**Background**

Survey and long-range pilots need a camera aircraft that lifts a real load and is flown by live video. We want a 13-inch FPV quadcopter, sold ready to fly without its battery. We are a small aircraft maker with a machine shop and an assembly and soldering room. Regular suppliers do composites, castings, mouldings, printing, extrusions, sheet work, rubber, heat treatment and circuit boards.

**Goals**

- Carry 5 kg strapped underneath, plus a battery of up to 2.8 kg.
- Full thrust at least 1.5 times the all-up weight.
- Each rotor: 45 N at 9,000 rpm. Its drive gives 0.8 N m lasting and 1.5 N m for seconds.
- Mass without battery: 1.8 kg.
- Camera view set by hand, from level to at least 30 degrees up.
- A broken arm is changed with hand keys while the flight electronics stay in.

**Constraints**

- 1,500 aircraft a year.
- Parts and labour under 400 dollars each, without battery.
- Fits an 800 mm square with the propellers turning.
- Launched and recovered from a stand, in dry weather up to 35 °C. The electronics must stand a loaded hover on such a day.
- A 50 N sideways push at any motor, as in a tip-over on grass, bends nothing.
- Battery: 8-cell lithium polymer, 29.6 V nominal, 33.6 V full, XT90 plug.
- Must accept standard equipment:
  - flight boards with M3 on a 30.5 mm square
  - motors with four M4 on a 25 mm circle
  - M6 propeller shafts
  - a 19 mm camera with M2 pivots
  - a 3 W, 5.8 GHz analog video transmitter with M2 on a 20 mm square and an SMA antenna
  - a 915 MHz receiver with a T antenna
  - an 18 mm square positioning module

## Design

**Ten kilograms on four 13-inch discs**

The aircraft, pack and load come to 1.8 + 2.8 + 5 = 9.6 kg, or 94 N. Four rotors at 45 N give 180 N, so there is reserve, and each rotor hovers at about 24 N.

A 330 mm disc has 0.0855 m² of area. Ideal power at 45 N is 45^1.5 / √(2 × 1.225 × 0.0855) = 660 W. At a likely efficiency of 0.6 the shaft needs 1,100 W, which at 9,000 rpm is 1.17 N m. Full thrust therefore belongs to the short-time rating, not the lasting one. In the loaded hover the same sum gives about 430 W a rotor, or some 70 A from the pack with 85% drive efficiency.

I choose a 360 rpm/V stator, 48 mm across and 15 mm high. It gives 60 / (2π × 360) = 0.0265 N m per ampere: 30 A for 0.8 N m, and 1.59 N m at its 60 A limit. At 9,000 rpm it generates 25 V, which leaves under 5 V for all losses at nominal voltage. Whether that covers the pack's sag and the winding's resistance at 44 A must be worked out; if not, the winding must change.

The 800 mm square allows motor spacings up to 470 mm. I use a true X with 276 mm arms, which spaces the motors 390 mm apart. Neighbouring discs then clear each other by 60 mm and the swept outline is 720 mm. At 470 mm the free arm would be a quarter longer and would bend twice as far, for no more lift.

**Arms that can be changed**

One X-shaped plate would save the root bolts, but a single bent arm would scrap it. Round tubes are better beams: a 16 x 1 mm tube has 2.5 times the vertical stiffness of my section at under half its area. They also need a clamp at each root and each motor, eight more machined pieces. The cost aim decides for flat arms cut complete from sheet.

Each arm is 15 x 7.5 mm. The upper plate holds it down 61.5 mm from the centre, so full thrust has a lever of 214.5 mm: 45 × 214.5 / 140.6 mm³ = 69 MPa. The motor rises 4 mm. A 5 mm arm would let it rise over 13 mm.

Carbon laminate is the obvious material, and its 1.55 g/cm³ would bring the aircraft near its mass target. Thick laminate costs more than 7075-T6 sheet, which is about as stiff and yields near 500 MPa. I take the aluminium for all plates, arms and bars, black anodised, and accept its 2.81 g/cm³. All are routed flat, with rounded inside corners for the cutter.

Sideways, the arm is strong enough but its root is short. The two root bolts stand 21 mm apart, and 0.2 mm of play there would become about 2 mm at the motor if the clamp slipped. A bar on each side therefore ties the front arm to the rear one, so that two roots share a push. Its line lies 114 mm outside the root bolt. Even if the pushed arm's own clamp slips, 50 N loads the bar with no more than 50 × 227 / 114 = 100 N. A 13 x 2.5 mm bar whose ends are free to turn buckles at 183 N; at 2 mm thick it would buckle at 94 N.

The arm root is forked round the stack bolt. With that bolt slackened and the other root and bar bolts out, the arm draws off outwards and the boards stay in. The load comes off first, and its carrier stays on the three other corners. The motor comes off its old arm and stays on its leads. One arm drawing serves both hands, turned over.

**Motors and propellers**

At 6,000 motors a year I buy the wound stators, magnets and bearings, and machine the rest. The aluminium bell top is pressed into a mild-steel ring with a 2.2 mm wall, which carries the magnets' flux. The air gap is 0.35 mm. Two 696 bearings sit with their centres 21 mm apart; 45 N of thrust is small against their static rating of about 0.5 kN. The journal slides through them, so one end screw frees the rotor.

The propellers are moulded in PA6-GF30, 3,000 of each hand a year, enough to pay for two moulds. An M6 lock nut is tightened to 2.5 N m, of which its nylon ring takes some 0.35. The rest clamps them with about 2.15 / (0.2 × 0.006) = 1,800 N through a steel collar. Friction on the bell's seat alone holds roughly 1,800 × 0.2 × 0.0065 = 2.3 N m, more than the peak torque when fresh. The nylon hub creeps, so the force that remains has to be tested.

**A narrow body full of current**

The battery lies on top and the load hangs beneath, both near the centre. The arm roots are clamped between a 3 mm bottom plate and a 2.5 mm middle plate. A 2 mm top plate stands on turned posts, 25 mm long over the middle plate and 35 mm at nose and tail. The camera cheeks stand 0.04 mm taller than the long posts, so the top screws clamp them without screws of their own.

Straps led through the bottom plate's windows or round the arm roots could chafe through and drop 5 kg. A 2.5 mm carrier plate therefore hangs on the four root bolts, 16.5 mm below the bottom plate on turned spacers. Two 20 mm straps cross it and go down over its sides, in seats with edges rounded to 1 mm. At full thrust the load pulls with 5 × 9.81 × 1.86 = 91 N, or 23 N at each strap end, 18 mm from the nearest bolt: 23 × 18 / 11.8 mm³ = 35 MPa in the carrier's side. A strap pulled to 100 N adds at most 150 MPa, still far below the yield. Carrier, spacers and longer bolts add about 30 g.

Both boards float on silicone grommets. The speed controller's 60 V transistors leave room above a full pack's 33.6 V. I expect it to lose 13 W in the loaded hover. A plate sink above it would take the flight controller's place, so a finned extrusion hangs below, in a waist cut into the two lower plates. At an estimated 2.8 K/W it reaches 35 + 13 × 2.8 = 71 °C.

Motor leads run under plastic ducts on the arms. The 6 mm battery leads are tied into a saddle on the printed tail mount, so a pull on the plug stops there. The metal frame would shade the antennas, so the mount carries them and the positioning module behind it. Each pin-out has a plug of its own size.

Assembly runs upwards: bottom plate, arms, middle plate, then the load carrier from below, bars, motors, tail, boards, camera, top plate, with the propellers last.

**What holds and what does not**

- **Mass: missed.** I estimate 2.10 kg against 1.8 kg, the price of aluminium. Carbon arms and plates would come near the target but cost more: will the buyer pay for them, or take 2.10 kg?
- **Payload and reserve:** the lift and the load's fastening are met on paper. All-up weight is 97 N, and 180 N is 1.86 times that, against 1.5 asked. Thrust is to be tested.
- **Drive:** 1.5 N m isn't shown: the stator's 60 A gives 1.59 N m before iron losses and saturation, which its maker must supply. Whether 0.8 N m can last is a matter of heat, to be tested together with the 45 N at 9,000 rpm.
- **Outline:** met, 720 of 800 mm.
- **Camera tilt:** met, 0 to 35 degrees between stops, with 30 asked.
- **Arm change:** met, though the lead duct must be peeled off and taped again, and one carrier spacer put back.
- **Side push:** met on paper, with 100 N in the bar against 183 N, and 50 × 214.5 / 281 = 38 MPa in the arm.
- **Heat at 35 °C:** to be tested. A wide load strapped flat to the bottom plate would starve the fins of air, so the carrier holds it about 23 mm below them. There 13 W warms 1.1 litres of air a second by 10 K, which takes about 1 m/s through the 62 x 16.5 mm between two spacers. If the test asks for more, spacers and root bolts must grow. The video transmitter's 9 W of heat (12 W in, 3 W out) needs the same test.
- **Standard equipment:** met; every listed pattern is provided.
- **Battery:** the XT90 is fitted and 33.6 V is met, but the plug is rated at 90 A and full thrust draws 4 × 1,100 / (0.85 × 29.6) = 175 A. How long it may do so has to be worked out.
- **Cost:** not costed; parts and labour must be priced against 400 dollars. Sheet aluminium, flat arms and one arm drawing serve it.
- **Volume:** moulds and turned parts suit 1,500 a year.

Some weak spots stay open, and one must go first: the loose battery plug. The blades enter the picture from about 15 degrees either side of centre: can the buyer use that view, or must the camera move forward? The battery plug must be tied into its rest before flight; there it lies about 15 mm outside the rear left disc, but hanging free it could reach the blades, so its safe fastening is missed. It must be screwed fast to the tail mount instead, whose strength against plugging and unplugging has to be worked out. The pack's own leads climb between the rear discs, so their slack must still go under the rear battery strap. There is no switch or main fuse, because a blown fuse would drop the aircraft. Will the buyer take the plug as the only isolator? At the rated torque the three capacitors carry 9.2 A of ripple each, of 10 A allowed at 85 °C, but the board may reach 88 °C. Their heat must be worked out, or a fourth added. The controller's battery copper above 85 A and its current reading need bench tests.

The model that follows doesn't have the fixed plug yet, and that holds up its release. Your answer on the mass is needed before we order sheet.

design.py (build123d, millimetres) builds the pieces and their assembly, and ends with product, the parts list, where each made piece names the folder of its shop programs. Its other words: bodies: what moves as one, the first standing still; joins: how the copies of a body hold; joints: a tree, each at 0 in the pose drawn; holds_by: the pair that keeps a setting, or hand, or load; stops: copies that meet at the end of a range; cables: drawn only; order: each copy with the way it comes from, and how far; show: about six seconds of the product at work; in_place: wound, tied or threaded where it sits; carries: the load of its use; yearly: how many are made in a year; spec: the ratings, loads, sizes and flows of such a product; drives: what moves each axis; tools: tool points with their payload; balances: it walks, flies, swims or balances. Part 1 of 3:

FILE: design.py
"""13 inch crossbar FPV quadcopter. The nose points to +y."""
import functools
import math

from build123d import *


# ---------------------------------------------------------------- fasteners
BUTTON_HEADS = {3: (5.7, 1.65, 2), 4: (7.6, 2.2, 2.5)}  # ISO 7380: head, height, key
M2_HOLE, M3_HOLE, M4_HOLE = 2.2, 3.2, 4.3
PRESS_NUT_HOLE = 4.2

# ---------------------------------------------------------------- frame
BOTTOM_T, ARM_T, MIDDLE_T, TOP_T, BAR_T, CHEEK_T = 3, 7.5, 2.5, 2, 2.5, 2
PAD_T = 2.5  # holds the battery clear of the screw heads
PINCH = 0.04  # what stands between the plates is so much taller than the standoffs, so that the screws clamp it
STANDOFF_D, SHORT_STANDOFF, STANDOFF_THREAD = 5, 25, 8
LONG_STANDOFF = ARM_T + MIDDLE_T + SHORT_STANDOFF
CARRIER_T, CARRIER_GAP, LOAD_SPACER_D = 2.5, 16.5, 7  # the load carrier hangs on the root bolts and keeps the load clear of the fins
LIFT = CARRIER_T + CARRIER_GAP  # it raises the frame so far
Z_CARRIER = BUTTON_HEADS[3][1]  # the craft stands on the screw heads under it
Z_BOTTOM = Z_CARRIER + LIFT
Z_ARM = Z_BOTTOM + BOTTOM_T
Z_DECK = Z_ARM + ARM_T
Z_MIDDLE = Z_DECK + MIDDLE_T
Z_TOP = Z_MIDDLE + SHORT_STANDOFF
Z_ROOF = Z_TOP + TOP_T

ARM_REACH, ARM_W = 276, 15
ARM_ANGLES = (135, 45, -45, -135)  # front left, front right, rear right, rear left
STACK_PITCH = 30.5  # the standard M3 square of flight stacks
ROOT_BOLT = 49  # along the arm
MIDDLE_POST, NOSE_POST, TAIL_POST = (16, 43.5), (17.5, 80.5), (11, -104)
BAR_BOLTS = ((193, -13), (201, -13))  # along and across the arm
MOTOR_PCD, MOTOR_CLEARANCE = 25, 14  # four M4 and the room under the shaft
MOTOR_VENT_W, MOTOR_VENT_R = 7, 12  # between the screws, except toward the arm
DUCT_FROM, DUCT_L, DUCT_W, DUCT_H, DUCT_WALL, DUCT_R = 76, 120, 14, 5.4, 0.7, 1.8
DUCT_MOUTH, PHASE_LEAD_D = 9.6, 3  # open below: it goes over the three leads and is taped by its feet

# Outlines are corners (x, y, radius).
EDGE = ARM_W / 2
FORK, FORK_END = M3_HOLE / 2, STACK_PITCH / math.sqrt(2) + M3_HOLE / 2
ARM_OUTLINE = [
    (6, -5.9, 1), (9.1, -9, 1), (52, -9, 20), (62, -EDGE, 20),  # the roots meet with a little play
    (179, -EDGE, 5), (188.5, -17.5, 4), (204.5, -17.5, 4), (210, -EDGE, 5),  # lug for the crossbar
    (246, -EDGE, 20), (262, -14.5, 15), (292, -14.5, 6), (292, 0.5, 5),  # motor pad
    (306, 11.5, 1), (291, 16, 40), (266, 16.5, 25), (246, EDGE, 20),  # guard tip
    (61, EDGE, 6), (56.5, 11, 5), (50.5, 12.5, 3), (49.5, 22, 5), (42.5, 27.5, 4),
    (36, 23, 4), (29, 15.5, 6), (22, 9, 6), (9.1, 9, 1), (6, 5.9, 1),
    (6, FORK, 0.5), (FORK_END, FORK, 1.55), (FORK_END, -FORK, 1.55), (6, -FORK, 0.5),  # draws off the stack bolt, so the boards stay in
]
ROOT_WINDOW = [(27, -4.5, 3), (44, -4.5, 3), (44, 14, 3), (35.5, 14, 3), (27, 6.5, 3)]  # between the plates, where the root is twice as wide as the solid beam
PAD_WINDOW = [(249, -2.7, 2.6), (264, -6, 2.6), (264, 6, 2.6), (249, 2.7, 2.6)]  # under the lead sleeve, where the pad widens
WAIST = (17.5, 5.5, 3)  # both lower plates are drawn in under the speed controller, and its fins hang there
DUCT_HALF = [
    (DUCT_W / 2, DUCT_H, DUCT_R), (DUCT_W / 2, 0, 0.4), (DUCT_MOUTH / 2, 0, 0.2), (DUCT_MOUTH / 2, DUCT_WALL, 0.2),
    (DUCT_W / 2 - DUCT_WALL, DUCT_WALL, 0.2), (DUCT_W / 2 - DUCT_WALL, DUCT_H - DUCT_WALL, DUCT_R - DUCT_WALL),
]
# Symmetric plates give their right half, or their front right quarter.
BOTTOM_HALF = [
    (9, 85, 3), (13, 88, 2), (20.5, 88, 1.5), (20.5, 46, 4), (28, 41, 4), (39, 43, 6), (44, 34, 5), WAIST,
    (WAIST[0], -WAIST[1], WAIST[2]), (44, -34, 5), (39, -43, 6), (28, -41, 4), (20.5, -46, 4), (20.5, -66, 3), (13, -71, 3),
    (13, -90, 2), (18, -93, 2), (18, -109, 3), (7, -109, 3), (4, -106, 3),
]
BOTTOM_WINDOWS = ((0, 0, 10, 20), (0, 63, 26, 20), (0, 35, 20, 28), (0, -40, 20, 38), (0, -81, 13, 36))  # x, y, width, length
SPARE_HOLES = ((15.25, -63), (15.25, -95))
CARRIER_QUARTER = [(42, 2.5, 2.5), (38, 5, 2.5), (38, 28.5, 2.5), (42, 31, 2.5), (42, 40, 6)]  # with the seat of a 20 mm strap
CARRIER_WINDOWS, CARRIER_EDGE_R = ((0, 0, 52, 56),), 1  # a key reaches the stack bolts through the window
MIDDLE_QUARTER = [WAIST, (49, 37, 8), (38.5, 49.5, 8), (26.5, 45, 4), (20.5, 50.5, 4), (11.5, 50.5, 4), (7, 43, 4)]
MIDDLE_WINDOWS = ((0, 0, 12, 26), (0, 29, 20, 16), (0, -28, 20, 14))
TOP_HALF = [
    (7.5, 71, 4), (7.5, 82, 2), (13, 85, 2), (21.5, 85, 3), (20, 74, 10), (20, 41, 3), (17, 37, 3),
    (17, -36.5, 3), (20.2, -40.5, 3), (20.2, -47, 3), (14.5, -53, 5), (14.5, -97, 3), (17, -100.5, 3),
    (17, -109.5, 5), (7, -109.5, 3.5), (5, -101, 3),
]
PAD_HALF = [(12.6, 50, 2), (12.6, 39, 2), (16.5, 36, 2), (16.5, -36, 2), (12.3, -39.5, 2), (12.3, -47.5, 2), (14, -51, 2), (14, -98.5, 2)]
SLOT_X, SLOT_W, SLOT_R = 5.5, 3.5, 1.3
SLOTS = ((19.5, 23.5), (-5, 11), (-16, -12), (-43.5, -23.5), (-57.5, -53.5), (-73, -62), (-80.5, -76.5), (-94.5, -83.5))  # from y, to y
NOSE_WINDOW = [(4, 30, 1.5), (7.5, 30, 1.5), (9.3, 46.5, 1.5), (3, 46.5, 1.5)]
NOSE_HOLE = (10.5, 62)
BAR_HALF = [(139.5, 128.7, 1), (155, 144.2, 1.5), (158.3, 141, 1.5), (152.5, 55, 200)]
BAR_SLOT = [(149.3, 84, 0.9), (152, 84, 0.9), (154.8, 127.5, 0.9), (149.3, 121, 0.9)]

# ---------------------------------------------------------------- camera: the 19 mm micro size, M2 pivots
CAMERA_W, CAMERA_BACK, CAMERA_FRONT = 19, 7, 6
LENS_D, LENS_RING_D, LENS_RING_FROM, LENS_TO = 10, 14, 15.5, 20
CAMERA_Y, CAMERA_Z, CAMERA_TILT, CAMERA_MOST = 84.5, LIFT + 28, 30, 35  # a key reaches the pivot past the nose standoff
TILT_SCREW = 5.5  # under the pivot; it runs in an arc
CAMERA_THREAD, WAVE_T = 4, 0.5  # brass inserts in the case; wave washers keep the friction
CHEEK_X = (CAMERA_W + CHEEK_T) / 2
FOOT_TAB, HEAD_TAB = (81.5, 4.6), (77, 2.6)  # y, length
TAB_PLAY, TAB_RELIEF = 0.1, 1.8
CHEEK_FRONT = [(86, LIFT + 13, 8), (91, LIFT + 21, 6), (93, LIFT + 37, 2.5)]  # y, height over the floor, radius
CHEEK_BACK = [(72.5, LIFT + 27, 6), (79, LIFT + 17, 8)]

# ---------------------------------------------------------------- motor; heights from the arm's top face
BEARING_BORE, BEARING_D, BEARING_W = 6, 15, 5  # 696
BALL_D, BALL_PITCH_D = 2.4, 10.3
BEARING_Z, BEARING_SEAT = (2, 23), BEARING_D + 0.02  # bonded in: the warm aluminium would let go of a press fit
END_PLAY = 0.1  # the washer seats on the shaft; thrust lifts the rotor so far, on to the lower bearing
SHAFT_FOOT = BEARING_Z[0] - END_PLAY
FOOT_H, FOOT_R, BASE_D, BASE_BORE, BASE_BLEND = 6.5, 4.5, 20.8, 13, 3.5
STATOR_D, STATOR_BORE, STATOR_Z, STATOR_H, TEETH = 48, 19, 12, 15, 12
COLUMN_D, COLUMN_H = STATOR_BORE - 0.04, BEARING_Z[1] + BEARING_W  # the stator is bonded on
STATOR_FLAT = 8.9  # from the axis; it clocks the stator, so that the leads point along the arm
COLUMN_FLAT = STATOR_FLAT - (STATOR_BORE - COLUMN_D) / 2
TOOTH_W, YOKE_D, SHOE_T, SLOT_MOUTH, COIL_W, COIL_END = 3.4, 25, 1.5, 2.4, 6.6, 3
MAGNETS, MAGNET_T, MAGNET_ARC, GLUE_LINE = 14, 1.9, 19, 0.05  # north and south face the stator by turns
POLE_PAIRS = MAGNETS // 2
COMB_H, COMB_NOTCH = 1.5, MAGNET_ARC + 0.4  # teeth on the bell top space the magnets; rotors and propellers are then balanced
BELL_D, RING_Z, RING_H = 57, 10.5, 19.5
RING_BORE, RING_MOUTH = 52.6, 0.8  # the wall carries the magnets' flux below its knee; they go in by a chamfered mouth
RIM_Z = RING_Z + RING_H
SPIGOT_D, SPIGOT_BORE, SPIGOT_Z = RING_BORE + 0.09, 50.4, STATOR_Z + STATOR_H
COMB_Z = SPIGOT_Z - COMB_H
RIM_TOP, WEB_Z, WINDOW_R, WINDOW_CORNER = 32.5, 31.5, 24.5, 1.3
SPOKE_PAIRS, SPOKE_W, SPOKE_GAP = 8, 1.5, 5.1
SPOKE_INNER_Z, SPOKE_KNEE = 38.5, (27.3, 36)
SEAT_D, SEAT_Z, SEAT_GROOVES, GROOVE_DEPTH = 18, 41, 6, 0.4  # the propeller's hub settles into the grooves
HUB_BORE, HUB_BOSS_D = 7, 11
BELL_HOLLOWS = ((46, 33), (30, 34.5))  # diameter, height: the spokes are slim bars that clear the windings
SHAFT_D, SHAFT_SEAT_D, SHAFT_COLLAR_D = BEARING_BORE - 0.01, HUB_BORE + 0.03, 8.5  # the journal slides in the bearings, so the bell lifts off by hand
SHAFT_TOP, END_THREAD = 66, 8.5  # the full thread runs through the nut's nylon ring
RELIEF_Z, RELIEF_D, RELIEF_R = 54.5, 4.7, 1.5  # the thread ends in a round groove
CLAMP_HRC = 34  # shaft and propeller collar are quenched and tempered right through, to a yield of about 850 MPa
STUD_D, UNDERCUT, UNDERCUT_W = 6, 0.15, 1.1  # M6; reliefs for the grinding wheel
CENTRE_D = 2
CENTRE_DEPTH = CENTRE_D / 2 / math.tan(math.radians(30))
WASHER_D, WASHER_T = 8.5, 1
LEAD_IN = 0.3
SLEEVE_FROM, SLEEVE_TO, LUG_Z = 228, 258, 6.5
BELL_ANGLES = (12, 27, 3, 21)

# ---------------------------------------------------------------- propeller 13 x 10, three blades, for a 6 mm shaft
PROP_R, BLADES, TIP_R = 165, 3, 7
PROP_HUB_D, PROP_HUB_H, PROP_BORE, HUB_DRAFT, HUB_EDGE_R = 21, 14, 6.1, 0.3, 0.8
ROOT_ARC, ROOT_LOW, ROOT_HIGH = 43, 1.8, 11.6  # where the mould parts on the hub
CAMBER, EDGE_LAND = 0.035, 0.6
BLADE_ROWS = [  # radius; leading edge y, z; trailing edge y, z; thickness
    (6, 6.8, 11.2, -6.7, 1.9, 5.6),
    (18, 9.6, 13.2, -8.7, 1.3, 5.4),
    (30, 11.9, 14.6, -10.6, 0.8, 4.8),
    (43, 13, 15.2, -11.8, 0.6, 4.3),
    (57, 13.1, 14.8, -11.7, 0.8, 3.8),
    (73, 12.6, 13.5, -10.7, 1.5, 3.4),
    (91, 11.5, 11.7, -9.2, 2.4, 2.9),
    (110, 10.1, 10, -7.8, 3.3, 2.5),
    (129, 8.5, 8.5, -6.3, 4, 2.1),
    (148, 6.8, 7.4, -4.9, 4.5, 1.7),
    (PROP_R, 5.2, 6.7, -4, 4.8, 1.3),
]
ROOT_ROWS = [(7, 5.5, 10, -6.4, 2.3, 11), (12, 7.2, 11.7, -7.2, 2, 6.9), (19, 9, 12.9, -8.2, 1.7, 4.6)]  # the swelling that blends a blade into the hub
HUB_POCKET_R, HUB_POCKET_W, HUB_POCKET_ARC, HUB_POCKET_H = 6.7, 2.6, 70, 9.5  # cored from below, between the blades: a web runs to each root
NECK_D, NECK_H, NECK_R = 8, 3.8, 0.5
COLLAR_D, COLLAR_SUNK, COLLAR_BORE = 13, 1.5, 6.25  # its broad foot lies sunk in the hub
COLLAR_HEAD_D, COLLAR_HEAD_T = 10, 0.8  # under the nut's flange
NUT_AF, NUT_FLANGE, NUT_H = 10, 11.8, 6.5
PROP_ANGLES = (14, 44, -37, -67)
CLOCKWISE = (True, False, True, False)

# ---------------------------------------------------------------- boards
BOARD_T, BOARD_HOLE, BOARD_R = 1.6, 4, 2
GROMMET_D, GROMMET_LOW, GROMMET_HIGH = 6.8, 3.5, 2.5  # as fitted; they bear only the boards
GROMMET_H = GROMMET_LOW + BOARD_T + GROMMET_HIGH
Z_STACK = Z_MIDDLE + 1.5  # on the press nuts
Z_ESC = Z_STACK + GROMMET_LOW
Z_FC = Z_ESC + GROMMET_H
ESC_W, ESC_L = 58, 45
TONGUE_W, TONGUE_END, TONGUE_R = 30, -34, 5  # carries the battery pads and two capacitors; its round roots lead the planes past the grommets
FRONT_TONGUE_W = 12  # as long, for the third capacitor
PHASE_PAD_X, PHASE_PITCH = 27.3, 7.2
PHASE_PAD_Y = [(k + 0.5) * PHASE_PITCH for k in range(3)]
FET_X, FET_L, FET_W, FET_H = 22.4, 6, 5, 1  # the 5 x 6 power package; the low sides lie under the high sides
SINK_W, SINK_L, SINK_UNDER, SINK_EDGE_T = 62, 44, 3.5, 1.2  # a finned sink hangs under the board and touches no frame plate
LAND_W, FILLER_T = 6.4, 0.3  # a land lies under each row of MOSFETs; the filler is bedded wet, so it needs no pressure
BRIDGE_W, BRIDGE_R, SINK_BOSS_X, SINK_BOSS_D = 6, 3.5, 9.5, 4.4  # two M2 screws, clear of the ceramics, draw the board on to its bosses, which set that gap
FINS, FIN_T, FIN_PITCH, FIN_H = 12, 1, 2.4, 12.5  # they end 2 above the bottom plate's underside
FIN_APEX = 14.2  # their inner ends follow the arms, 1 mm away: the lines of these ends meet at this x
LAND_IN, LAND_OUT, LAND_UNDER = FET_X - LAND_W / 2, FET_X + LAND_W / 2, FET_H + FILLER_T
BATTERY_PAD, BATTERY_HOLE, BATTERY_SLOT, LEAD_RISE = (7.5, -26), 4.2, 5.6, 70  # the 8 AWG leads lean back in plated slots
CAP_D, CAP_L, CAP_LEGS, CAP_LEG_D, CAP_HOLE = 12.5, 20, 5, 0.8, 1.1
CAP_X, CAP_PAD_Y, CAP_Y = 6.4, -32, -35.5
CAP_TAPE_W, CAP_TAPE_L, CAP_TAPE_T, CAP_TAPE_Y = 18, 6, 1.1, -39.5  # the cans are pressed a third into foam tape
FC_W = 38
SOCKET_DEEP, SOCKET_H, SOCKET_SET = 4.3, 2.9, 0.8  # JST SH, 1 mm pitch
PLUG_IN, PLUG_OUT, PLUG_GRIP = 3, 2, 0.04
HARNESS_WAYS, CAMERA_WAYS, SIGNAL_WAYS, VIDEO_WAYS = 10, 3, 4, 5  # each supply and pin-out has a plug of its own size, so that none is mistaken
ESC_SOCKET = (HARNESS_WAYS, 0, ESC_L / 2, 0)  # ways, x and y on the board's edge, the way its mouth faces
FC_SOCKETS = {
    "esc": (HARNESS_WAYS, 4, FC_W / 2, 0),
    "camera": (CAMERA_WAYS, -7, FC_W / 2, 0),
    "receiver": (SIGNAL_WAYS, -8.4, -FC_W / 2, 180),
    "video": (VIDEO_WAYS, 7.9, -FC_W / 2, 180),
    "gps": (SIGNAL_WAYS, -0.5, -FC_W / 2, 180),
}
VTX_W, VTX_L, VTX_H, VTX_FEET, VTX_Y, VTX_PITCH = 25, 36, 16.5, 2.5, -76, 20  # M2 on the standard 20 mm square
RX_W, RX_L, RX_H, RX_AT, RX_ANGLE = 11, 19, 5, (-17, -66.5, LIFT + 24.5), -15
RX_PINCH = 3.5
SHELF_T, SHELF_FENCE, HOLDER_RING_D, HOLDER_RING_H = 1.6, 1, 8, 3  # the receiver's own seat on a standoff, clear of the hot transmitter
SPINE_W, SPINE_L, SHELF_RIB, HOLDER_KEY = 4, 3.5, 3.5, 1.5  # the key hooks over the middle plate's edge

# ---------------------------------------------------------------- tail; the tray's sizes run up its slope from the rear rim
TRAY_AT, TRAY_SLOPE, TRAY_W, TRAY_L, TRAY_H, TRAY_WALL = (0, -140, LIFT + 17), 27, 27, 33.5, 10, 2.5
TRAY_CORNER_R, TRAY_EDGE_R = 1.5, 0.8
SLEEVE_D, PRINT_PLAY = 9.5, 0.3
GPS_W, GPS_S, GPS_SUNK, GPS_BOARD, GPS_PATCH = 18, 11.3, 5, 2.5, 4
TEE_S, TEE_N, TEE_D, TEE_BODY, TEE_SPAN, TEE_TIP, CLIP_D, CLIP_MOUTH = 13, -10.8, 4.5, 36, 142, 14, 7.5, 4
CLIP_BORE, CLIP_LAND, CLIP_FLARE = TEE_D - 0.2, 1.2, 25  # it squeezes the soft body, which a thumb pushes in through a flared mouth
LEAD_D, GUIDE_Y, GUIDE_Z, GUIDE_L, GUIDE_WALL = 6, -99.5, Z_TOP - 5.5, 4, 2  # the open saddle that the battery leads are laid in
TIE_W, TIE_T, TIE_HEAD, TIE_Y, TIE_SQUEEZE = 2.5, 1, 4.5, -96, 0.6  # a cable tie binds them to it and takes the pull on the plug
SADDLE_W, SADDLE_FLOOR = 2 * LEAD_D - TIE_SQUEEZE, GUIDE_Z - LEAD_D / 2
SMA_X, SMA_S, SMA_THREAD, SMA_HOLE, SMA_AF, SMA_PITCH = 7, 27, 6.35, 6.6, 8, 0.706  # SMA bulkhead, 1/4-36, in a closed hole
SMA_NUT_H, SMA_STUD, SMA_PLUG_H, SMA_SEAT_W = 2, 10, 8, 11  # the seat is level with the rim, so fingers reach the plug
SMA_FLANGE_AF, SMA_FLANGE_D, SMA_FLANGE_T = 9.5, 10.6, 2  # the broad hexagon sits in a pocket, where it cannot turn
SMA_WASHER_D, SMA_WASHER_T, SMA_TEETH = 10.2, 0.5, 8  # a plain and a toothed washer; the nut's 0.5 N m puts 9 MPa on the plastic
SMA_FERRULE_D, SMA_FERRULE_L = 3.6, 6
SMA_DROP = SMA_STUD + PRINT_PLAY  # the jack comes up between the sleeves, goes sideways under its hole and rises so far into it
STALK_D, STALK_BOOT, STALK = 3.2, 13, [(SMA_X, -140, LIFT + 78), (SMA_X, -156, LIFT + 124.5)]
DOME_D, DOME_TOP_D, DOME_H, DOME_UNDER, DOME_LEAN = 33.5, 24.5, 13, 7, 17
XT_W, XT_H, XT_L, XT_PITCH, XT_PIN = 21.5, 10.5, 21, 11, 4.5  # XT90
XT_AT, XT_HEADING, XT_RISE, XT_ROLL = (-13.3, -141, LIFT + 45), -19, 6, 9
BOOT_D, BOOT_L = 7.2, 7
REST_AT, REST_HEADING, REST_RISE = (-9.5, -141, LIFT + 35), 7, 8  # where the plug is tied for flight, just under where it hangs
REST_LIP, REST_LIP_W, REST_WALL, REST_POST_T = 2.5, 14, 1.6, 4  # two troughs take the boots, a lip the housing
REST_TIE_W, REST_W = 3.6, XT_PITCH + BOOT_D - TIE_SQUEEZE  # a releasable tie stays threaded through the rest

UP = (Align.CENTER, Align.CENTER, Align.MIN)
DOWN = (Align.CENTER, Align.CENTER, Align.MAX)
TRAY = Plane(TRAY_AT, x_dir=(1, 0, 0), z_dir=(0, -math.sin(math.radians(TRAY_SLOPE)), math.cos(math.radians(TRAY_SLOPE))))
SMA = TRAY.location * Pos(SMA_X, SMA_S, 0)
REST = Pos(REST_AT) * Rot(0, 0, REST_HEADING) * Rot(90 - REST_RISE, 0, 0)  # the plug's rear face; z aft, y up


def polar(radius, angle):
    return radius * math.cos(math.radians(angle)), radius * math.sin(math.radians(angle))


def turned(point, angle):
    p = Vector(*point).rotate(Axis.Z, angle)
    return p.X, p.Y


def pair(point):
    return [(-point[0], point[1]), tuple(point)]


def four(point):
    x, y = point
    return [(-x, y), (x, y), (x, -y), (-x, -y)]


def across(half):
    """A right half and its mirror image, as one list of corners."""
    return half + [(-x, y, r) for x, y, r in reversed(half)]


def along(half):
    """A front half and its mirror image, as one list of corners."""
    return half + [(x, -y, r) for x, y, r in reversed(half)]


def outline(corners):
    """A face through corners (x, y, radius)."""
    with BuildSketch() as face:
        with BuildLine():
            FilletPolyline([c[:2] for c in corners], radius=[c[2] for c in corners], close=True)
        make_face()
    return face.sketch


def half_section(points):
    """A face through (radius, z), to be revolved about z."""
    with BuildSketch(Plane.XZ) as face:
        Polygon(*points, align=None)
    return face.sketch


STACK_HOLES = four((STACK_PITCH / 2, STACK_PITCH / 2))
ROOT_HOLES = four(polar(ROOT_BOLT, 45))
MIDDLE_POSTS = four(MIDDLE_POST)
END_POSTS = pair(NOSE_POST) + pair(TAIL_POST)
BAR_HOLES = [(x, side * y) for side in (1, -1) for x, y in (turned(bolt, 45) for bolt in BAR_BOLTS)]
MOTOR_HOLES = [polar(MOTOR_PCD / 2, angle) for angle in ARM_ANGLES]
CAMERA_SCREWS = [(side, z) for side in (-1, 1) for z in (0, -TILT_SCREW)]
VTX_HOLES = four((VTX_PITCH / 2, VTX_PITCH / 2))
CAPS = ((-CAP_X, 1), (CAP_X, 1), (0, -1))  # x; 1 lies aft, -1 ahead
CAP_HOLES = [(x + leg, end * CAP_PAD_Y) for x, end in CAPS for leg in (-CAP_LEGS / 2, CAP_LEGS / 2)]
SINK_HOLES = pair((SINK_BOSS_X, 0))
FET_PLACES = [(sx * FET_X, sy * y) for sx, sy in four((1, 1)) for y in PHASE_PAD_Y]
RECEIVER = Pos(RX_AT) * Rot(0, 0, RX_ANGLE)


# ================================================================ frame
def windows(rows):
    with BuildSketch() as cutouts:
        for x, y, width, length in rows:
            with Locations((x, y)):
                RectangleRounded(width, length, 3)
    return cutouts.sketch


def motor_vent():
    with BuildSketch() as vent:
        Circle(MOTOR_CLEARANCE / 2)
        with PolarLocations(MOTOR_VENT_R / 2, 3, start_angle=-90, angular_range=270):
            RectangleRounded(MOTOR_VENT_R, MOTOR_VENT_W, 2)
        fillet([v for v in vent.vertices() if abs(Vector(v).length - MOTOR_CLEARANCE / 2) < 0.01], 1)
    return vent.sketch


def make_arm():
    with BuildPart() as arm:
        with BuildSketch():
            add(outline(ARM_OUTLINE))
            with Locations(turned(MIDDLE_POST, -45), (ROOT_BOLT, 0), *BAR_BOLTS):
                Circle(M3_HOLE / 2, mode=Mode.SUBTRACT)
            add(outline(ROOT_WINDOW), mode=Mode.SUBTRACT)
            add(outline(PAD_WINDOW), mode=Mode.SUBTRACT)
            with Locations((ARM_REACH, 0)):
                add(motor_vent(), mode=Mode.SUBTRACT)
                with Locations(*MOTOR_HOLES):
                    Circle(M4_HOLE / 2, mode=Mode.SUBTRACT)
        extrude(amount=ARM_T)
    return arm.part


def tab_slots(tab):
    """Two slots for the cheeks' tabs, whose corners stop in the round ends."""
    y, length = tab
    width = CHEEK_T + TAB_PLAY
    in_the_ends = math.sqrt(width ** 2 - CHEEK_T ** 2)
    with BuildSketch() as slots:
        with Locations(*pair((CHEEK_X, y))):
            SlotCenterToCenter(length + TAB_PLAY - in_the_ends, width, rotation=90)
    return slots.sketch


def make_bottom_plate():
    with BuildPart() as plate:
        with BuildSketch():
            add(outline(across(BOTTOM_HALF)))
            with Locations(*STACK_HOLES, *ROOT_HOLES, *MIDDLE_POSTS, *END_POSTS):
                Circle(M3_HOLE / 2, mode=Mode.SUBTRACT)
            with Locations(*[(x, y + VTX_Y) for x, y in VTX_HOLES], *pair(SPARE_HOLES[0]), *pair(SPARE_HOLES[1])):
                Circle(M2_HOLE / 2, mode=Mode.SUBTRACT)
            add(windows(BOTTOM_WINDOWS), mode=Mode.SUBTRACT)
            add(tab_slots(FOOT_TAB), mode=Mode.SUBTRACT)
        extrude(amount=BOTTOM_T)
    return plate.part


def make_middle_plate():
    with BuildPart() as plate:
        with BuildSketch():
            add(outline(along(across(MIDDLE_QUARTER))))
            with Locations(*STACK_HOLES, *ROOT_HOLES):
                Circle(PRESS_NUT_HOLE / 2, mode=Mode.SUBTRACT)
            with Locations(*MIDDLE_POSTS):
                Circle(M3_HOLE / 2, mode=Mode.SUBTRACT)
            add(windows(MIDDLE_WINDOWS), mode=Mode.SUBTRACT)
        extrude(amount=MIDDLE_T)
    return plate.part


def make_load_carrier():
    """The load's straps cross it and go down over its sides, so its edges are round."""
    with BuildPart() as carrier:
        with BuildSketch():
            add(outline(along(across(CARRIER_QUARTER))))
            add(windows(CARRIER_WINDOWS), mode=Mode.SUBTRACT)
        extrude(amount=CARRIER_T)
        fillet([edge for face in carrier.faces().filter_by(Plane.XY) for edge in face.edges()], CARRIER_EDGE_R)
        with Locations(*ROOT_HOLES):
            Cylinder(M3_HOLE / 2, CARRIER_T, align=UP, mode=Mode.SUBTRACT)
    return carrier.part


def make_load_spacer():
    with BuildPart() as spacer:
        Cylinder(LOAD_SPACER_D / 2, CARRIER_GAP, align=UP)
        Cylinder(M3_HOLE / 2, CARRIER_GAP, align=UP, mode=Mode.SUBTRACT)
    return spacer.part


def strap_slots():
    """The slots and windows that top plate and battery pad share."""
    with BuildSketch() as slots:
        for start, end in SLOTS:
            with Locations(*pair((SLOT_X, (start + end) / 2))):
                RectangleRounded(SLOT_W, end - start, SLOT_R)
        add(outline(NOSE_WINDOW))
        add(outline([(-x, y, r) for x, y, r in reversed(NOSE_WINDOW)]))
    return slots.sketch


def make_top_plate():
    with BuildPart() as plate:
        with BuildSketch():
            add(outline(across(TOP_HALF)))
            with Locations(*MIDDLE_POSTS, *END_POSTS):
                Circle(M3_HOLE / 2, mode=Mode.SUBTRACT)
            with Locations(*pair(NOSE_HOLE)):
                Circle(M2_HOLE / 2, mode=Mode.SUBTRACT)
            add(strap_slots(), mode=Mode.SUBTRACT)
            add(tab_slots(HEAD_TAB), mode=Mode.SUBTRACT)
        extrude(amount=TOP_T)
    return plate.part


def make_battery_pad():
    with BuildPart() as pad:
        with BuildSketch():
            add(outline(across(PAD_HALF)))
            add(strap_slots(), mode=Mode.SUBTRACT)
        extrude(amount=PAD_T)
    return pad.part


def make_crossbar():
    """Drawn where it lies on the right side."""
    with BuildPart() as bar:
        with BuildSketch():
            add(outline(along(BAR_HALF)))
            add(outline(BAR_SLOT), mode=Mode.SUBTRACT)
            add(outline([(x, -y, r) for x, y, r in reversed(BAR_SLOT)]), mode=Mode.SUBTRACT)
            with Locations(*BAR_HOLES):
                Circle(PRESS_NUT_HOLE / 2, mode=Mode.SUBTRACT)
        extrude(amount=BAR_T)
    return bar.part


def make_cheek():
    """Lying flat: x is the craft's y, y the height over the floor."""
    shoulder = 4.5
    foot, head = FOOT_TAB[0], HEAD_TAB[0]
    foot_half, head_half = FOOT_TAB[1] / 2, HEAD_TAB[1] / 2
    low, high = Z_ARM, Z_TOP + PINCH
    sunk = TAB_RELIEF / 2

    def tab(x, half, level, tip, way):
        """A tab with a round relief at each root, so that its shoulders seat."""
        inward = level + math.copysign(sunk + 0.3, level - tip)
        side = [(half + TAB_RELIEF, level, 0.2), (half + TAB_RELIEF, inward, sunk - 0.05), (half, inward, sunk - 0.05), (half, tip, 0.4)]
        return [(x - way * a, y, r) for a, y, r in side] + [(x + way * a, y, r) for a, y, r in reversed(side)]

    corners = [
        (foot - shoulder - 1, low, 0.4), *tab(foot, foot_half, low, Z_BOTTOM + 0.2, 1), (foot + shoulder + 1, low, 0.4),
        *CHEEK_FRONT, (CHEEK_FRONT[-1][0] - 6, high, 3), *tab(head, head_half, high, Z_ROOF - 0.2, -1), (head - shoulder, high, 0.4), *CHEEK_BACK,
    ]
    with BuildPart() as cheek:
        with BuildSketch():
            add(outline(corners))
            with Locations((CAMERA_Y, CAMERA_Z)):
                Circle(M2_HOLE / 2, mode=Mode.SUBTRACT)
                SlotArc(CenterArc((0, 0), TILT_SCREW, -90, CAMERA_MOST, mode=Mode.PRIVATE), M2_HOLE, mode=Mode.SUBTRACT)
        extrude(amount=CHEEK_T)
    return cheek.part


def standoff(length):
    with BuildPart() as post:
        Cylinder(STANDOFF_D / 2, length, align=UP)
        chamfer(post.edges().filter_by(GeomType.CIRCLE), 0.2)
        Cylinder(1.5, STANDOFF_THREAD, align=UP, mode=Mode.SUBTRACT)
        Cylinder(1.25, STANDOFF_THREAD + 2, align=UP, mode=Mode.SUBTRACT)
        with Locations((0, 0, length)):
            Cylinder(1.5, STANDOFF_THREAD, align=DOWN, mode=Mode.SUBTRACT)
            Cylinder(1.25, STANDOFF_THREAD + 2, align=DOWN, mode=Mode.SUBTRACT)
    return post.part


def make_short_standoff():
    return standoff(SHORT_STANDOFF)


def make_long_standoff():
    return standoff(LONG_STANDOFF)


def make_lead_duct():
    with BuildPart() as duct:
        with BuildSketch(Plane.YZ):
            add(outline(across(DUCT_HALF)))
        extrude(amount=DUCT_L, dir=(1, 0, 0))
    return duct.part


def sma_flange(play=0):
    with BuildSketch() as flange:
        add(hexagon(SMA_FLANGE_AF + play))
        Circle((SMA_FLANGE_D + play) / 2, mode=Mode.INTERSECT)
    return flange.sketch


def make_tail_mount():
    """Drawn where it stands."""
    pocket = GPS_W + 2 * PRINT_PLAY
    step = GPS_S + pocket / 2 + 1.2
    heel, brow = (TRAY.from_local_coords(p) for p in ((0, TEE_S + CLIP_D, 1 - TRAY_H), (0, TRAY_L, 0)))
    with BuildPart() as mount:
        with BuildSketch(TRAY):
            with Locations((0, TRAY_L / 2)):
                RectangleRounded(TRAY_W, TRAY_L, TRAY_CORNER_R)
        extrude(amount=-TRAY_H)
        fillet([edge for face in mount.faces().filter_by(TRAY) for edge in face.edges()], TRAY_EDGE_R)
        with BuildSketch(Plane.YZ.offset(TRAY_W / 2 - TRAY_WALL)):  # gussets to the sleeves
            Polygon((heel.Y, heel.Z), (TAIL_POST[1], Z_ARM + 5), (TAIL_POST[1], brow.Z - 1), (brow.Y, brow.Z - 1), align=None)
        gusset = extrude(amount=TRAY_WALL - 0.3, dir=(1, 0, 0))
        mirror(gusset, Plane.YZ)
        with BuildSketch(TRAY):  # the step that the module's lead leaves by, beside the video antenna's seat
            with Locations((0, step)):
                Rectangle(TRAY_W - 2 * TRAY_WALL - 1, TRAY_L, align=(Align.CENTER, Align.MIN))
            with Locations((SMA_X, SMA_S)):
                Rectangle(SMA_SEAT_W, 2 * TRAY_L, mode=Mode.SUBTRACT)
        extrude(amount=TRAY_WALL - TRAY_H, mode=Mode.SUBTRACT)
        with Locations((0, GUIDE_Y, SADDLE_FLOOR - GUIDE_WALL)):  # saddle
            Box(2 * TAIL_POST[0], GUIDE_L, LEAD_D, align=UP)
        with Locations((0, GUIDE_Y, SADDLE_FLOOR)):
            Box(2 * LEAD_D, GUIDE_L, LEAD_D, align=UP, mode=Mode.SUBTRACT)
        with BuildSketch(Plane.XY.offset(SADDLE_FLOOR)):  # its tongue, with ears that keep the tie on
            with Locations((0, TIE_Y)):
                Rectangle(SADDLE_W, 2 * TIE_W)
            with Locations((0, TIE_Y + TIE_W)):
                RectangleRounded(SADDLE_W + 3 * TIE_T, GUIDE_WALL, 0.6)
        extrude(amount=-GUIDE_WALL)
        with Locations(*[(x, y, Z_ARM) for x, y in pair(TAIL_POST)]):
            Cylinder(SLEEVE_D / 2, LONG_STANDOFF + PINCH, align=UP)
            Cylinder((STANDOFF_D + PRINT_PLAY) / 2, LONG_STANDOFF + PINCH, align=UP, mode=Mode.SUBTRACT)
        with Locations(SMA):
            Cylinder(SMA_HOLE / 2, TRAY_H, align=DOWN, mode=Mode.SUBTRACT)
        with BuildSketch(Plane(SMA).offset(-TRAY_WALL)):  # pocket for the jack's flange
            add(sma_flange(PRINT_PLAY))
        extrude(amount=-SMA_DROP - SMA_FLANGE_T - PRINT_PLAY, mode=Mode.SUBTRACT)
        for width, depth in ((SMA_HOLE, SMA_DROP), (SMA_FERRULE_D + PRINT_PLAY, SMA_DROP + SMA_FERRULE_L + PRINT_PLAY)):  # way under the seat, for stud and ferrule
            with BuildSketch(Plane(SMA).offset(-TRAY_WALL)):
                with Locations((-SMA_X / 2, 0)):
                    SlotCenterToCenter(SMA_X, width)
            extrude(amount=-depth, mode=Mode.SUBTRACT)
        with Locations(SMA * Pos(0, 0, PRINT_PLAY - TRAY_WALL - SMA_DROP)):  # and past the sleeve, for the flange
            Box(SMA_X, SMA_FLANGE_D + PRINT_PLAY, SMA_FLANGE_T + 2 * PRINT_PLAY, align=(Align.MAX, Align.CENTER, Align.MAX), mode=Mode.SUBTRACT)
        with BuildSketch(Plane.YZ.offset(-TRAY_W / 2)):  # post from the tray's left wall to the plug's rest
            feet = [TRAY.from_local_coords((0, GPS_S + side * GPS_W / 3, -TRAY_WALL)) for side in (-1, 1)]
            heads = [(REST * Pos(0, -XT_H / 2 - REST_WALL, z)).position for z in (0.5 - BOOT_L, REST_LIP - 1)]
            Polygon(*[(p.Y, p.Z) for p in feet + heads], align=None)
        extrude(amount=REST_POST_T, dir=(1, 0, 0))
        with Locations(REST * Pos(0, -XT_H / 2, 0)):
            Box(REST_W, XT_H / 2 - REST_WALL, BOOT_L, align=(Align.CENTER, Align.MIN, Align.MAX))
            Box(XT_PITCH / 2, XT_H / 2, BOOT_L, align=(Align.CENTER, Align.MIN, Align.MAX))  # rib between the boots
            with Locations((0, 0, -1)):
                Box(REST_LIP_W, REST_WALL, REST_LIP + 1, align=(Align.CENTER, Align.MAX, Align.MIN))
            with Locations((-REST_POST_T / 2, 0, -BOOT_L)):  # the post's head
                Box(REST_POST_T + 1, 2 * REST_WALL, BOOT_L + REST_LIP, align=(Align.CENTER, Align.MAX, Align.MIN))
            with Locations((0, 0, -BOOT_L / 2)):  # way for the tie
                Box(REST_W, TIE_T + PRINT_PLAY, REST_TIE_W + PRINT_PLAY, align=(Align.CENTER, Align.MAX, Align.CENTER), mode=Mode.SUBTRACT)
        with Locations(*[REST * Pos(x, y) for x, y in pair((XT_PITCH / 2, 0))]):
            Cylinder(BOOT_D / 2, BOOT_L, align=DOWN, mode=Mode.SUBTRACT)
        with Locations(TRAY):
            with Locations((0, GPS_S, 0)):
                Box(pocket, pocket, GPS_SUNK, align=DOWN, mode=Mode.SUBTRACT)
            with Locations((-GPS_W / 4, step, 0)):  # way for the module's lead
                Box(3, 6, GPS_SUNK, align=DOWN, mode=Mode.SUBTRACT)
            with Locations((0, TEE_S, TEE_N)):  # clip for the T antenna
                Cylinder(CLIP_D / 2, TRAY_W + 4, rotation=(0, 90, 0))
                Cylinder(CLIP_BORE / 2, TEE_BODY, rotation=(0, 90, 0), mode=Mode.SUBTRACT)
        with BuildSketch(Plane(TRAY.from_local_coords((0, TEE_S, TEE_N)), x_dir=TRAY.y_dir, z_dir=TRAY.x_dir)):
            flare = CLIP_MOUTH / 2 + CLIP_D / 2 * math.tan(math.radians(CLIP_FLARE))
            side = [(CLIP_MOUTH / 2, 0), (CLIP_MOUTH / 2, -CLIP_LAND), (flare, -CLIP_LAND - CLIP_D / 2)]
            Polygon(*[(-s, n) for s, n in side], *reversed(side), align=None)
        extrude(amount=TEE_BODY / 2, both=True, mode=Mode.SUBTRACT)
    return mount.part


def make_receiver_holder():
    """Drawn where it stands, on the rear left standoff."""
    x, y = MIDDLE_POSTS[3]
    top, plate_edge = Z_TOP + PINCH, -max(corner[1] for corner in MIDDLE_QUARTER)
    spine_y = y - STANDOFF_D / 2 - PRINT_PLAY
    front = [(RECEIVER * Pos(side * RX_W / 2, RX_L / 2)).position for side in (-1, 1)]
    with BuildPart() as holder:
        with Locations((x, y, Z_MIDDLE), (x, y, top - HOLDER_RING_H)):
            Cylinder(HOLDER_RING_D / 2, HOLDER_RING_H, align=UP)
        with Locations((x, y, Z_MIDDLE)):
            Cylinder((STANDOFF_D + PRINT_PLAY) / 2, top, align=UP, mode=Mode.SUBTRACT)
        with Locations((x + SPINE_W / 2, y, Z_MIDDLE)):  # the rings are open toward the capacitors
            Box(HOLDER_RING_D, HOLDER_RING_D, top, align=(Align.MIN, Align.CENTER, Align.MIN), mode=Mode.SUBTRACT)
        with Locations((x, spine_y, Z_MIDDLE)):
            Box(SPINE_W, SPINE_L, top - Z_MIDDLE, align=(Align.CENTER, Align.MAX, Align.MIN))
        with BuildSketch(Plane.YZ.offset(x)):  # key, and the rib under the shelf
            key_y, under = plate_edge - PRINT_PLAY / 2, RX_AT[2] - SHELF_T
            Polygon((spine_y - 1, Z_MIDDLE), (spine_y - 1, under), (RX_AT[1], under), (key_y - HOLDER_KEY, under - SHELF_RIB),
                    (key_y - HOLDER_KEY, Z_MIDDLE - HOLDER_KEY), (key_y, Z_MIDDLE - HOLDER_KEY), (key_y, Z_MIDDLE), align=None)
        extrude(amount=SPINE_W / 2, both=True)
        with BuildSketch(Plane.XY.offset(RX_AT[2])):  # neck from the spine to the shelf
            Polygon((x - SPINE_W / 2, spine_y - 1), *[(p.X, p.Y) for p in front], (x + SPINE_W / 2, spine_y - SPINE_L - 6), (x + SPINE_W / 2, spine_y - 1), align=None)
        extrude(amount=-SHELF_T)
        with Locations(RECEIVER):
            Box(RX_W, RX_L, SHELF_T, align=DOWN)
            with Locations((RX_W / 2, 0, -SHELF_T)):  # fence toward the transmitter
                Box(SHELF_FENCE, RX_L, SHELF_T + RX_H / 2, align=(Align.MIN, Align.CENTER, Align.MIN))
    return holder.part


def fin_section(base_top):
    """The extruded comb: x is the craft's y, y the height over the board's underside."""
    with BuildSketch() as comb:
        with Locations((0, -SINK_UNDER)):
            Rectangle(SINK_L, SINK_UNDER + base_top, align=(Align.CENTER, Align.MIN))
            with GridLocations(FIN_PITCH, 0, FINS, 1):
                Rectangle(FIN_T, FIN_H, align=(Align.CENTER, Align.MAX))
    return comb.sketch


FIN_ENDS = [(FIN_APEX + SINK_L / 2, SINK_L / 2), (LAND_IN, LAND_IN - FIN_APEX), (LAND_IN, FIN_APEX - LAND_IN), (FIN_APEX + SINK_L / 2, -SINK_L / 2)]


def make_heat_sink():
    """The board's underside is z = 0."""
    with BuildPart() as sink:
        with BuildSketch(Plane.YZ):
            add(fin_section(-LAND_UNDER))
        extrude(amount=SINK_W / 2, both=True)
        with BuildSketch(Plane.XY.offset(-SINK_UNDER)):  # the fins stay only in the frame's waist
            Polygon(*FIN_ENDS, *[(-x, -y) for x, y in FIN_ENDS], align=None)
        extrude(amount=FIN_H, dir=(0, 0, -1), mode=Mode.SUBTRACT)
        with BuildSketch():  # room for the grommets and the board's taller parts
            with Locations(*[(0, end * (BRIDGE_W + SINK_L) / 2) for end in (-1, 1)]):
                RectangleRounded(2 * LAND_IN, SINK_L, BRIDGE_R)
        extrude(amount=-SINK_UNDER, mode=Mode.SUBTRACT)
        with Locations(*[(x, 0, SINK_EDGE_T - SINK_UNDER) for x, _ in pair((LAND_OUT + SINK_W / 2, 0))]):  # clear of the motor leads' solder
            Box(SINK_W, SINK_L, SINK_UNDER, align=UP, mode=Mode.SUBTRACT)
        with Locations(*SINK_HOLES):
            Cylinder(SINK_BOSS_D / 2, SINK_UNDER, align=DOWN)
            Cylinder(1, SINK_UNDER, align=DOWN, mode=Mode.SUBTRACT)
    return sink.part

# ================================================================ motor
def base_feet():
    """The four feet, blended into the base's middle."""
    with BuildSketch() as feet:
        Circle(BASE_D / 2 + 0.5)
        with Locations(*MOTOR_HOLES):
            Circle(FOOT_R)
        fillet([v for v in feet.vertices() if abs(Vector(v).length - BASE_D / 2 - 0.5) < 0.01 and min(abs(v.X), abs(v.Y)) > 1], BASE_BLEND)
    return feet.sketch


BASE_BORE_LINE = [  # from the top down
    (BEARING_SEAT / 2 + LEAD_IN, COLUMN_H), (BEARING_SEAT / 2, COLUMN_H - LEAD_IN), (BEARING_SEAT / 2, BEARING_Z[1]), (BASE_BORE / 2, BEARING_Z[1]),
    (BASE_BORE / 2, BEARING_Z[0] + BEARING_W), (BEARING_SEAT / 2, BEARING_Z[0] + BEARING_W), (BEARING_SEAT / 2, LEAD_IN), (BEARING_SEAT / 2 + LEAD_IN, 0),
]


def make_motor_base():
    with BuildPart() as base:
        extrude(base_feet(), FOOT_H)
        column = [(0, FOOT_H), (BASE_D / 2, FOOT_H), (BASE_D / 2, STATOR_Z), (COLUMN_D / 2, STATOR_Z), (COLUMN_D / 2, COLUMN_H - 0.5), (COLUMN_D / 2 - 0.5, COLUMN_H), (0, COLUMN_H)]
        revolve(half_section(column), Axis.Z)
        revolve(half_section([(0, 0), (0, COLUMN_H), *BASE_BORE_LINE]), Axis.Z, mode=Mode.SUBTRACT)
        with Locations((COLUMN_FLAT, 0, STATOR_Z)):
            Box(COLUMN_D, COLUMN_D, COLUMN_H, align=(Align.MIN, Align.CENTER, Align.MIN), mode=Mode.SUBTRACT)
        with Locations(*MOTOR_HOLES):
            Cylinder(2, FOOT_H, align=UP, mode=Mode.SUBTRACT)
    return base.part


def bell_windows(reach):
    """The slot within one pair of spokes and the wedge beside it, out to the radius reach."""
    pitch = 360 / SPOKE_PAIRS
    apex = (SPOKE_GAP / 2 + SPOKE_W) / math.sin(math.radians(pitch / 2))
    tip = Vector(polar(apex, pitch / 2))
    with BuildSketch() as windows:
        with Locations((SEAT_D / 2 + 0.3, 0)):
            Rectangle(BELL_D, SPOKE_GAP, align=(Align.MIN, Align.CENTER))
        Polygon(tip, tip + Vector(BELL_D, 0), tip + Vector(polar(BELL_D, pitch)), align=None)
        Circle(reach, mode=Mode.INTERSECT)
        fillet(windows.vertices(), WINDOW_CORNER)
    return windows.sketch


BELL_TOP_LINE = [(SEAT_D / 2, SEAT_Z), (SEAT_D / 2, SPOKE_INNER_Z), SPOKE_KNEE, (BELL_D / 2, RIM_TOP - 0.4)]


def make_bell_top():
    section = [
        (HUB_BORE / 2, WEB_Z + LEAD_IN), (HUB_BORE / 2, SEAT_Z), *BELL_TOP_LINE, (BELL_D / 2, RIM_Z), (SPIGOT_D / 2, RIM_Z),
        (SPIGOT_D / 2, COMB_Z + LEAD_IN), (SPIGOT_D / 2 - LEAD_IN, COMB_Z), (SPIGOT_BORE / 2, COMB_Z), (SPIGOT_BORE / 2, WEB_Z), (HUB_BORE / 2 + LEAD_IN, WEB_Z),
    ]
    with BuildPart() as bell:
        revolve(half_section(section), Axis.Z)
        for diameter, level in BELL_HOLLOWS:
            with BuildSketch(Plane.XY.offset(WEB_Z)):
                Circle(diameter / 2)
                Circle(HUB_BOSS_D / 2, mode=Mode.SUBTRACT)
            extrude(amount=level - WEB_Z, mode=Mode.SUBTRACT)
        with BuildSketch(Plane.XY.offset(COMB_Z)):  # a notch for each magnet
            with PolarLocations(0, MAGNETS):
                Polygon(*[polar(r, side * COMB_NOTCH / 2) for r, side in ((WINDOW_R, -1), (BELL_D, -1), (BELL_D, 1), (WINDOW_R, 1))], align=None)
        extrude(amount=COMB_H, mode=Mode.SUBTRACT)
        for level, reach in ((WEB_Z, WINDOW_R), (RIM_TOP, BELL_D / 2 + 3)):  # through; and down to the rim, so that the spokes stand proud
            with BuildSketch(Plane.XY.offset(level)):
                with PolarLocations(0, SPOKE_PAIRS):
                    add(bell_windows(reach))
            extrude(amount=SEAT_Z - level, mode=Mode.SUBTRACT)
        for k in range(SEAT_GROOVES):
            with Locations(Pos(0, 0, SEAT_Z) * Rot(0, 0, k * 180 / SEAT_GROOVES)):
                Box(SEAT_D + 2, GROOVE_DEPTH * math.sqrt(2), GROOVE_DEPTH * math.sqrt(2), rotation=(45, 0, 0), mode=Mode.SUBTRACT)
    return bell.part


def make_rotor_ring():
    inner, outer = RING_BORE / 2, BELL_D / 2
    with BuildPart() as ring:
        revolve(half_section([(inner, RING_MOUTH), (inner + RING_MOUTH, 0), (outer - LEAD_IN, 0), (outer, LEAD_IN), (outer, RING_H), (inner + LEAD_IN, RING_H), (inner, RING_H - LEAD_IN)]), Axis.Z)
    return ring.part


def make_shaft():
    foot = SHAFT_FOOT
    journal, seat, collar, stud = SHAFT_D / 2, SHAFT_SEAT_D / 2, SHAFT_COLLAR_D / 2, STUD_D / 2
    outside = [
        (journal - LEAD_IN, foot), (journal, foot + LEAD_IN), (journal, COLUMN_H - UNDERCUT_W),
        (journal - UNDERCUT, COLUMN_H - UNDERCUT_W), (journal - UNDERCUT, COLUMN_H), (collar, COLUMN_H), (collar, WEB_Z),
        (seat - UNDERCUT, WEB_Z), (seat - UNDERCUT, WEB_Z + UNDERCUT_W), (seat, WEB_Z + UNDERCUT_W), (seat, SEAT_Z - 1), (stud, SEAT_Z - 0.5),
        (stud, SHAFT_TOP - 0.7), (stud - 0.7, SHAFT_TOP),
    ]
    bore = [(CENTRE_D / 2, SHAFT_TOP), (0, SHAFT_TOP - CENTRE_DEPTH), (0, foot + END_THREAD + 2), (1.25, foot + END_THREAD + 2), (1.25, foot + END_THREAD), (1.5, foot + END_THREAD), (1.5, foot)]
    with BuildPart() as shaft:
        revolve(half_section(outside + bore), Axis.Z)
        with Locations((0, 0, RELIEF_Z)):
            Torus(RELIEF_D / 2 + RELIEF_R, RELIEF_R, mode=Mode.SUBTRACT)
    return shaft.part


def make_thrust_washer():
    with BuildPart() as washer:
        Cylinder(WASHER_D / 2, WASHER_T, align=UP)
        Cylinder(M3_HOLE / 2, WASHER_T, align=UP, mode=Mode.SUBTRACT)
    return washer.part


def make_propeller_collar():
    with BuildPart() as collar:
        Cylinder(COLLAR_D / 2, COLLAR_SUNK, align=UP)
        Cylinder(NECK_D / 2, COLLAR_SUNK + NECK_H, align=UP)
        with Locations((0, 0, COLLAR_SUNK + NECK_H)):
            Cylinder(COLLAR_HEAD_D / 2, COLLAR_HEAD_T, align=DOWN)
        fillet([edge for edge in collar.edges().filter_by(GeomType.CIRCLE) if math.isclose(edge.radius, NECK_D / 2)], NECK_R)
        Cylinder(COLLAR_BORE / 2, COLLAR_SUNK + NECK_H, align=UP, mode=Mode.SUBTRACT)
    return collar.part


def make_stator_core():
    with BuildPart() as core:
        with BuildSketch():
            Circle(STATOR_D / 2)
            Circle(STATOR_D / 2 - SHOE_T, mode=Mode.SUBTRACT)
            with PolarLocations(STATOR_D / 2, TEETH, start_angle=180 / TEETH):
                Rectangle(4 * SHOE_T, SLOT_MOUTH, mode=Mode.SUBTRACT)
            with PolarLocations(0, TEETH):
                Rectangle(STATOR_D / 2 - SHOE_T / 2, TOOTH_W, align=(Align.MIN, Align.CENTER))
            Circle(YOKE_D / 2)
            Circle(STATOR_BORE / 2, mode=Mode.SUBTRACT)
        extrude(amount=STATOR_H)
        Cone(STATOR_BORE / 2 + LEAD_IN, STATOR_BORE / 2, LEAD_IN, align=UP, mode=Mode.SUBTRACT)
        with Locations((STATOR_FLAT, 0, LEAD_IN)):
            Box(1, STATOR_BORE / 2, STATOR_H - LEAD_IN, align=(Align.MIN, Align.CENTER, Align.MIN))
    return core.part


def make_stator_winding():
    start, end = YOKE_D / 2 + 0.3, STATOR_D / 2 - SHOE_T - 0.4
    with BuildPart() as coil:
        with BuildSketch(Plane.YZ.offset(start)):
            with Locations((0, STATOR_H / 2)):
                RectangleRounded(COIL_W, STATOR_H + 2 * COIL_END, 3)
                Rectangle(TOOTH_W, STATOR_H, mode=Mode.SUBTRACT)
        extrude(amount=end - start)
    with BuildPart() as winding:
        with PolarLocations(0, TEETH):
            add(coil.part)
        revolve(half_section([(start + 1, -2.5), (start + 3, -2.5), (start + 3, -1), (start + 1, -1)]), Axis.Z)  # links between the coils
        with Locations((SLEEVE_TO - ARM_REACH + 2.5, 0, LUG_Z - STATOR_Z + 0.8)):  # the three phase ends
            Box(3, 9.6, 5.2)
    return winding.part


def make_magnet():
    outer = RING_BORE / 2 - GLUE_LINE
    with BuildPart() as magnet:
        revolve(half_section([(outer - MAGNET_T, 0), (outer, 0), (outer, STATOR_H), (outer - MAGNET_T, STATOR_H)]), Axis.Z, MAGNET_ARC)
    return magnet.part


def make_bearing_inner():
    with BuildPart() as ring:
        Cylinder(8.9 / 2, BEARING_W, align=UP)
        Cylinder(BEARING_BORE / 2, BEARING_W, align=UP, mode=Mode.SUBTRACT)
        chamfer(ring.edges().filter_by(GeomType.CIRCLE).sort_by(SortBy.RADIUS)[:2], 0.2)
        with Locations((0, 0, BEARING_W / 2)):
            Torus(BALL_PITCH_D / 2, BALL_D / 2 + 0.04, mode=Mode.SUBTRACT)
    return ring.part


def make_bearing_outer():
    shield = [(4.5, 0.3), (6.3, 0.3), (6.3, 0), (BEARING_D / 2 - 0.25, 0), (BEARING_D / 2, 0.25)]
    with BuildPart() as ring:
        revolve(half_section(shield + [(r, BEARING_W - z) for r, z in reversed(shield)]), Axis.Z)
        with Locations((0, 0, BEARING_W / 2)):
            Torus(BALL_PITCH_D / 2, BALL_D / 2)
    return ring.part


def make_lead_sleeve():
    """Shrunk round the three leads, where they climb from the arm to the winding."""
    with BuildPart() as sleeve:
        with BuildSketch(Plane.YZ):
            SlotOverall(11, 4.6)
            SlotOverall(9.6, 3.2, mode=Mode.SUBTRACT)
        way = Vector(SLEEVE_TO - SLEEVE_FROM, 0, LUG_Z - DUCT_H / 2)
        extrude(amount=way.length, dir=way.normalized())
    return sleeve.part


# ================================================================ propeller
def camber_point(row, s):
    """(y, z) on the middle line of a blade's section, from the leading edge (s = 0) to the trailing edge (1)."""
    _, y0, z0, y1, z1, _ = row
    return y0 + (y1 - y0) * s, z0 + (z1 - z0) * s + CAMBER * (y0 - y1) * 4 * s * (1 - s)


def blade_section(row):
    """An aerofoil with a small land at both edges, where the mould parts."""
    steps = (0, 0.04, 0.14, 0.33, 0.55, 0.78, 1)
    half = [EDGE_LAND / 2 + (row[5] - EDGE_LAND) * 1.3 * math.sqrt(s) * (1 - s) for s in steps]
    middle = [camber_point(row, s) for s in steps]
    upper, lower = ([Vector(row[0], y, z + side * h) for (y, z), h in zip(middle, half)] for side in (1, -1))
    knots = [s ** 0.75 for s in steps]
    return Face(Wire([
        Edge.make_spline(upper, parameters=knots), Edge.make_line(upper[-1], lower[-1]),
        Edge.make_spline(lower, parameters=knots), Edge.make_line(lower[0], upper[0]),
    ]))


@functools.cache
def blade():
    lead = BLADE_ROWS[-1][1]
    with BuildPart() as solid:
        loft([blade_section(row) for row in BLADE_ROWS])
    with BuildPart() as trimmed:
        add(solid.part)
        with BuildSketch():  # the leading corner of the tip is round
            with Locations((PROP_R - TIP_R - 1.5, lead - TIP_R - 0.5)):
                Rectangle(2 * TIP_R, 2 * TIP_R, align=(Align.MIN, Align.MIN))
                Circle(TIP_R + 1.55, mode=Mode.SUBTRACT)
        extrude(amount=PROP_HUB_H, mode=Mode.SUBTRACT)
    return trimmed.part


def hub_line(radius, low, high):
    """A ring that climbs from low to high along each blade's root and falls between the blades."""
    pitch, edges = 360 / BLADES, []
    for k in range(BLADES):
        for a0, z0, a1, z1 in ((-ROOT_ARC, low, ROOT_ARC, high), (ROOT_ARC, high, pitch - ROOT_ARC, low)):
            edges.append(Edge.make_spline([Vector(*polar(radius, k * pitch + a0 + (a1 - a0) * i / 8), z0 + (z1 - z0) * i / 8) for i in range(9)], parameters=list(range(9))))
    return Wire(edges)


@functools.cache
def make_propeller_ccw():
    end = PROP_HUB_D / 2 - HUB_DRAFT
    floor = PROP_HUB_H - COLLAR_SUNK
    with BuildPart() as prop:
        add(Solid.make_loft([hub_line(end, 0, 0), hub_line(PROP_HUB_D / 2, ROOT_LOW, ROOT_HIGH), hub_line(end, PROP_HUB_H, PROP_HUB_H)], ruled=True))
        with BuildSketch(Plane.XZ):  # the hub's top edge is rounded
            with Locations((end - HUB_EDGE_R + 0.15, PROP_HUB_H - HUB_EDGE_R + 0.02)):
                Rectangle(2 * HUB_EDGE_R, 2 * HUB_EDGE_R, align=(Align.MIN, Align.MIN))
                Circle(HUB_EDGE_R, mode=Mode.SUBTRACT)
        revolve(axis=Axis.Z, mode=Mode.SUBTRACT)
        with PolarLocations(0, BLADES):
            add(blade())
            add(loft([blade_section(row) for row in ROOT_ROWS], mode=Mode.PRIVATE))
        bore = [(0, 0), (PROP_BORE / 2, 0), (PROP_BORE / 2, floor), (COLLAR_D / 2 + 0.1, floor), (COLLAR_D / 2 + 0.15, PROP_HUB_H), (0, PROP_HUB_H)]
        revolve(half_section(bore), Axis.Z, mode=Mode.SUBTRACT)
        with BuildSketch():
            with PolarLocations(0, BLADES, start_angle=180 / BLADES):
                SlotArc(CenterArc((0, 0), HUB_POCKET_R, -HUB_POCKET_ARC / 2, HUB_POCKET_ARC, mode=Mode.PRIVATE), HUB_POCKET_W)
        extrude(amount=HUB_POCKET_H, taper=1, mode=Mode.SUBTRACT)
    return prop.part


def make_propeller_cw():
    with BuildPart() as prop:
        add(mirror(make_propeller_ccw(), Plane.XZ, mode=Mode.PRIVATE))
    return prop.part
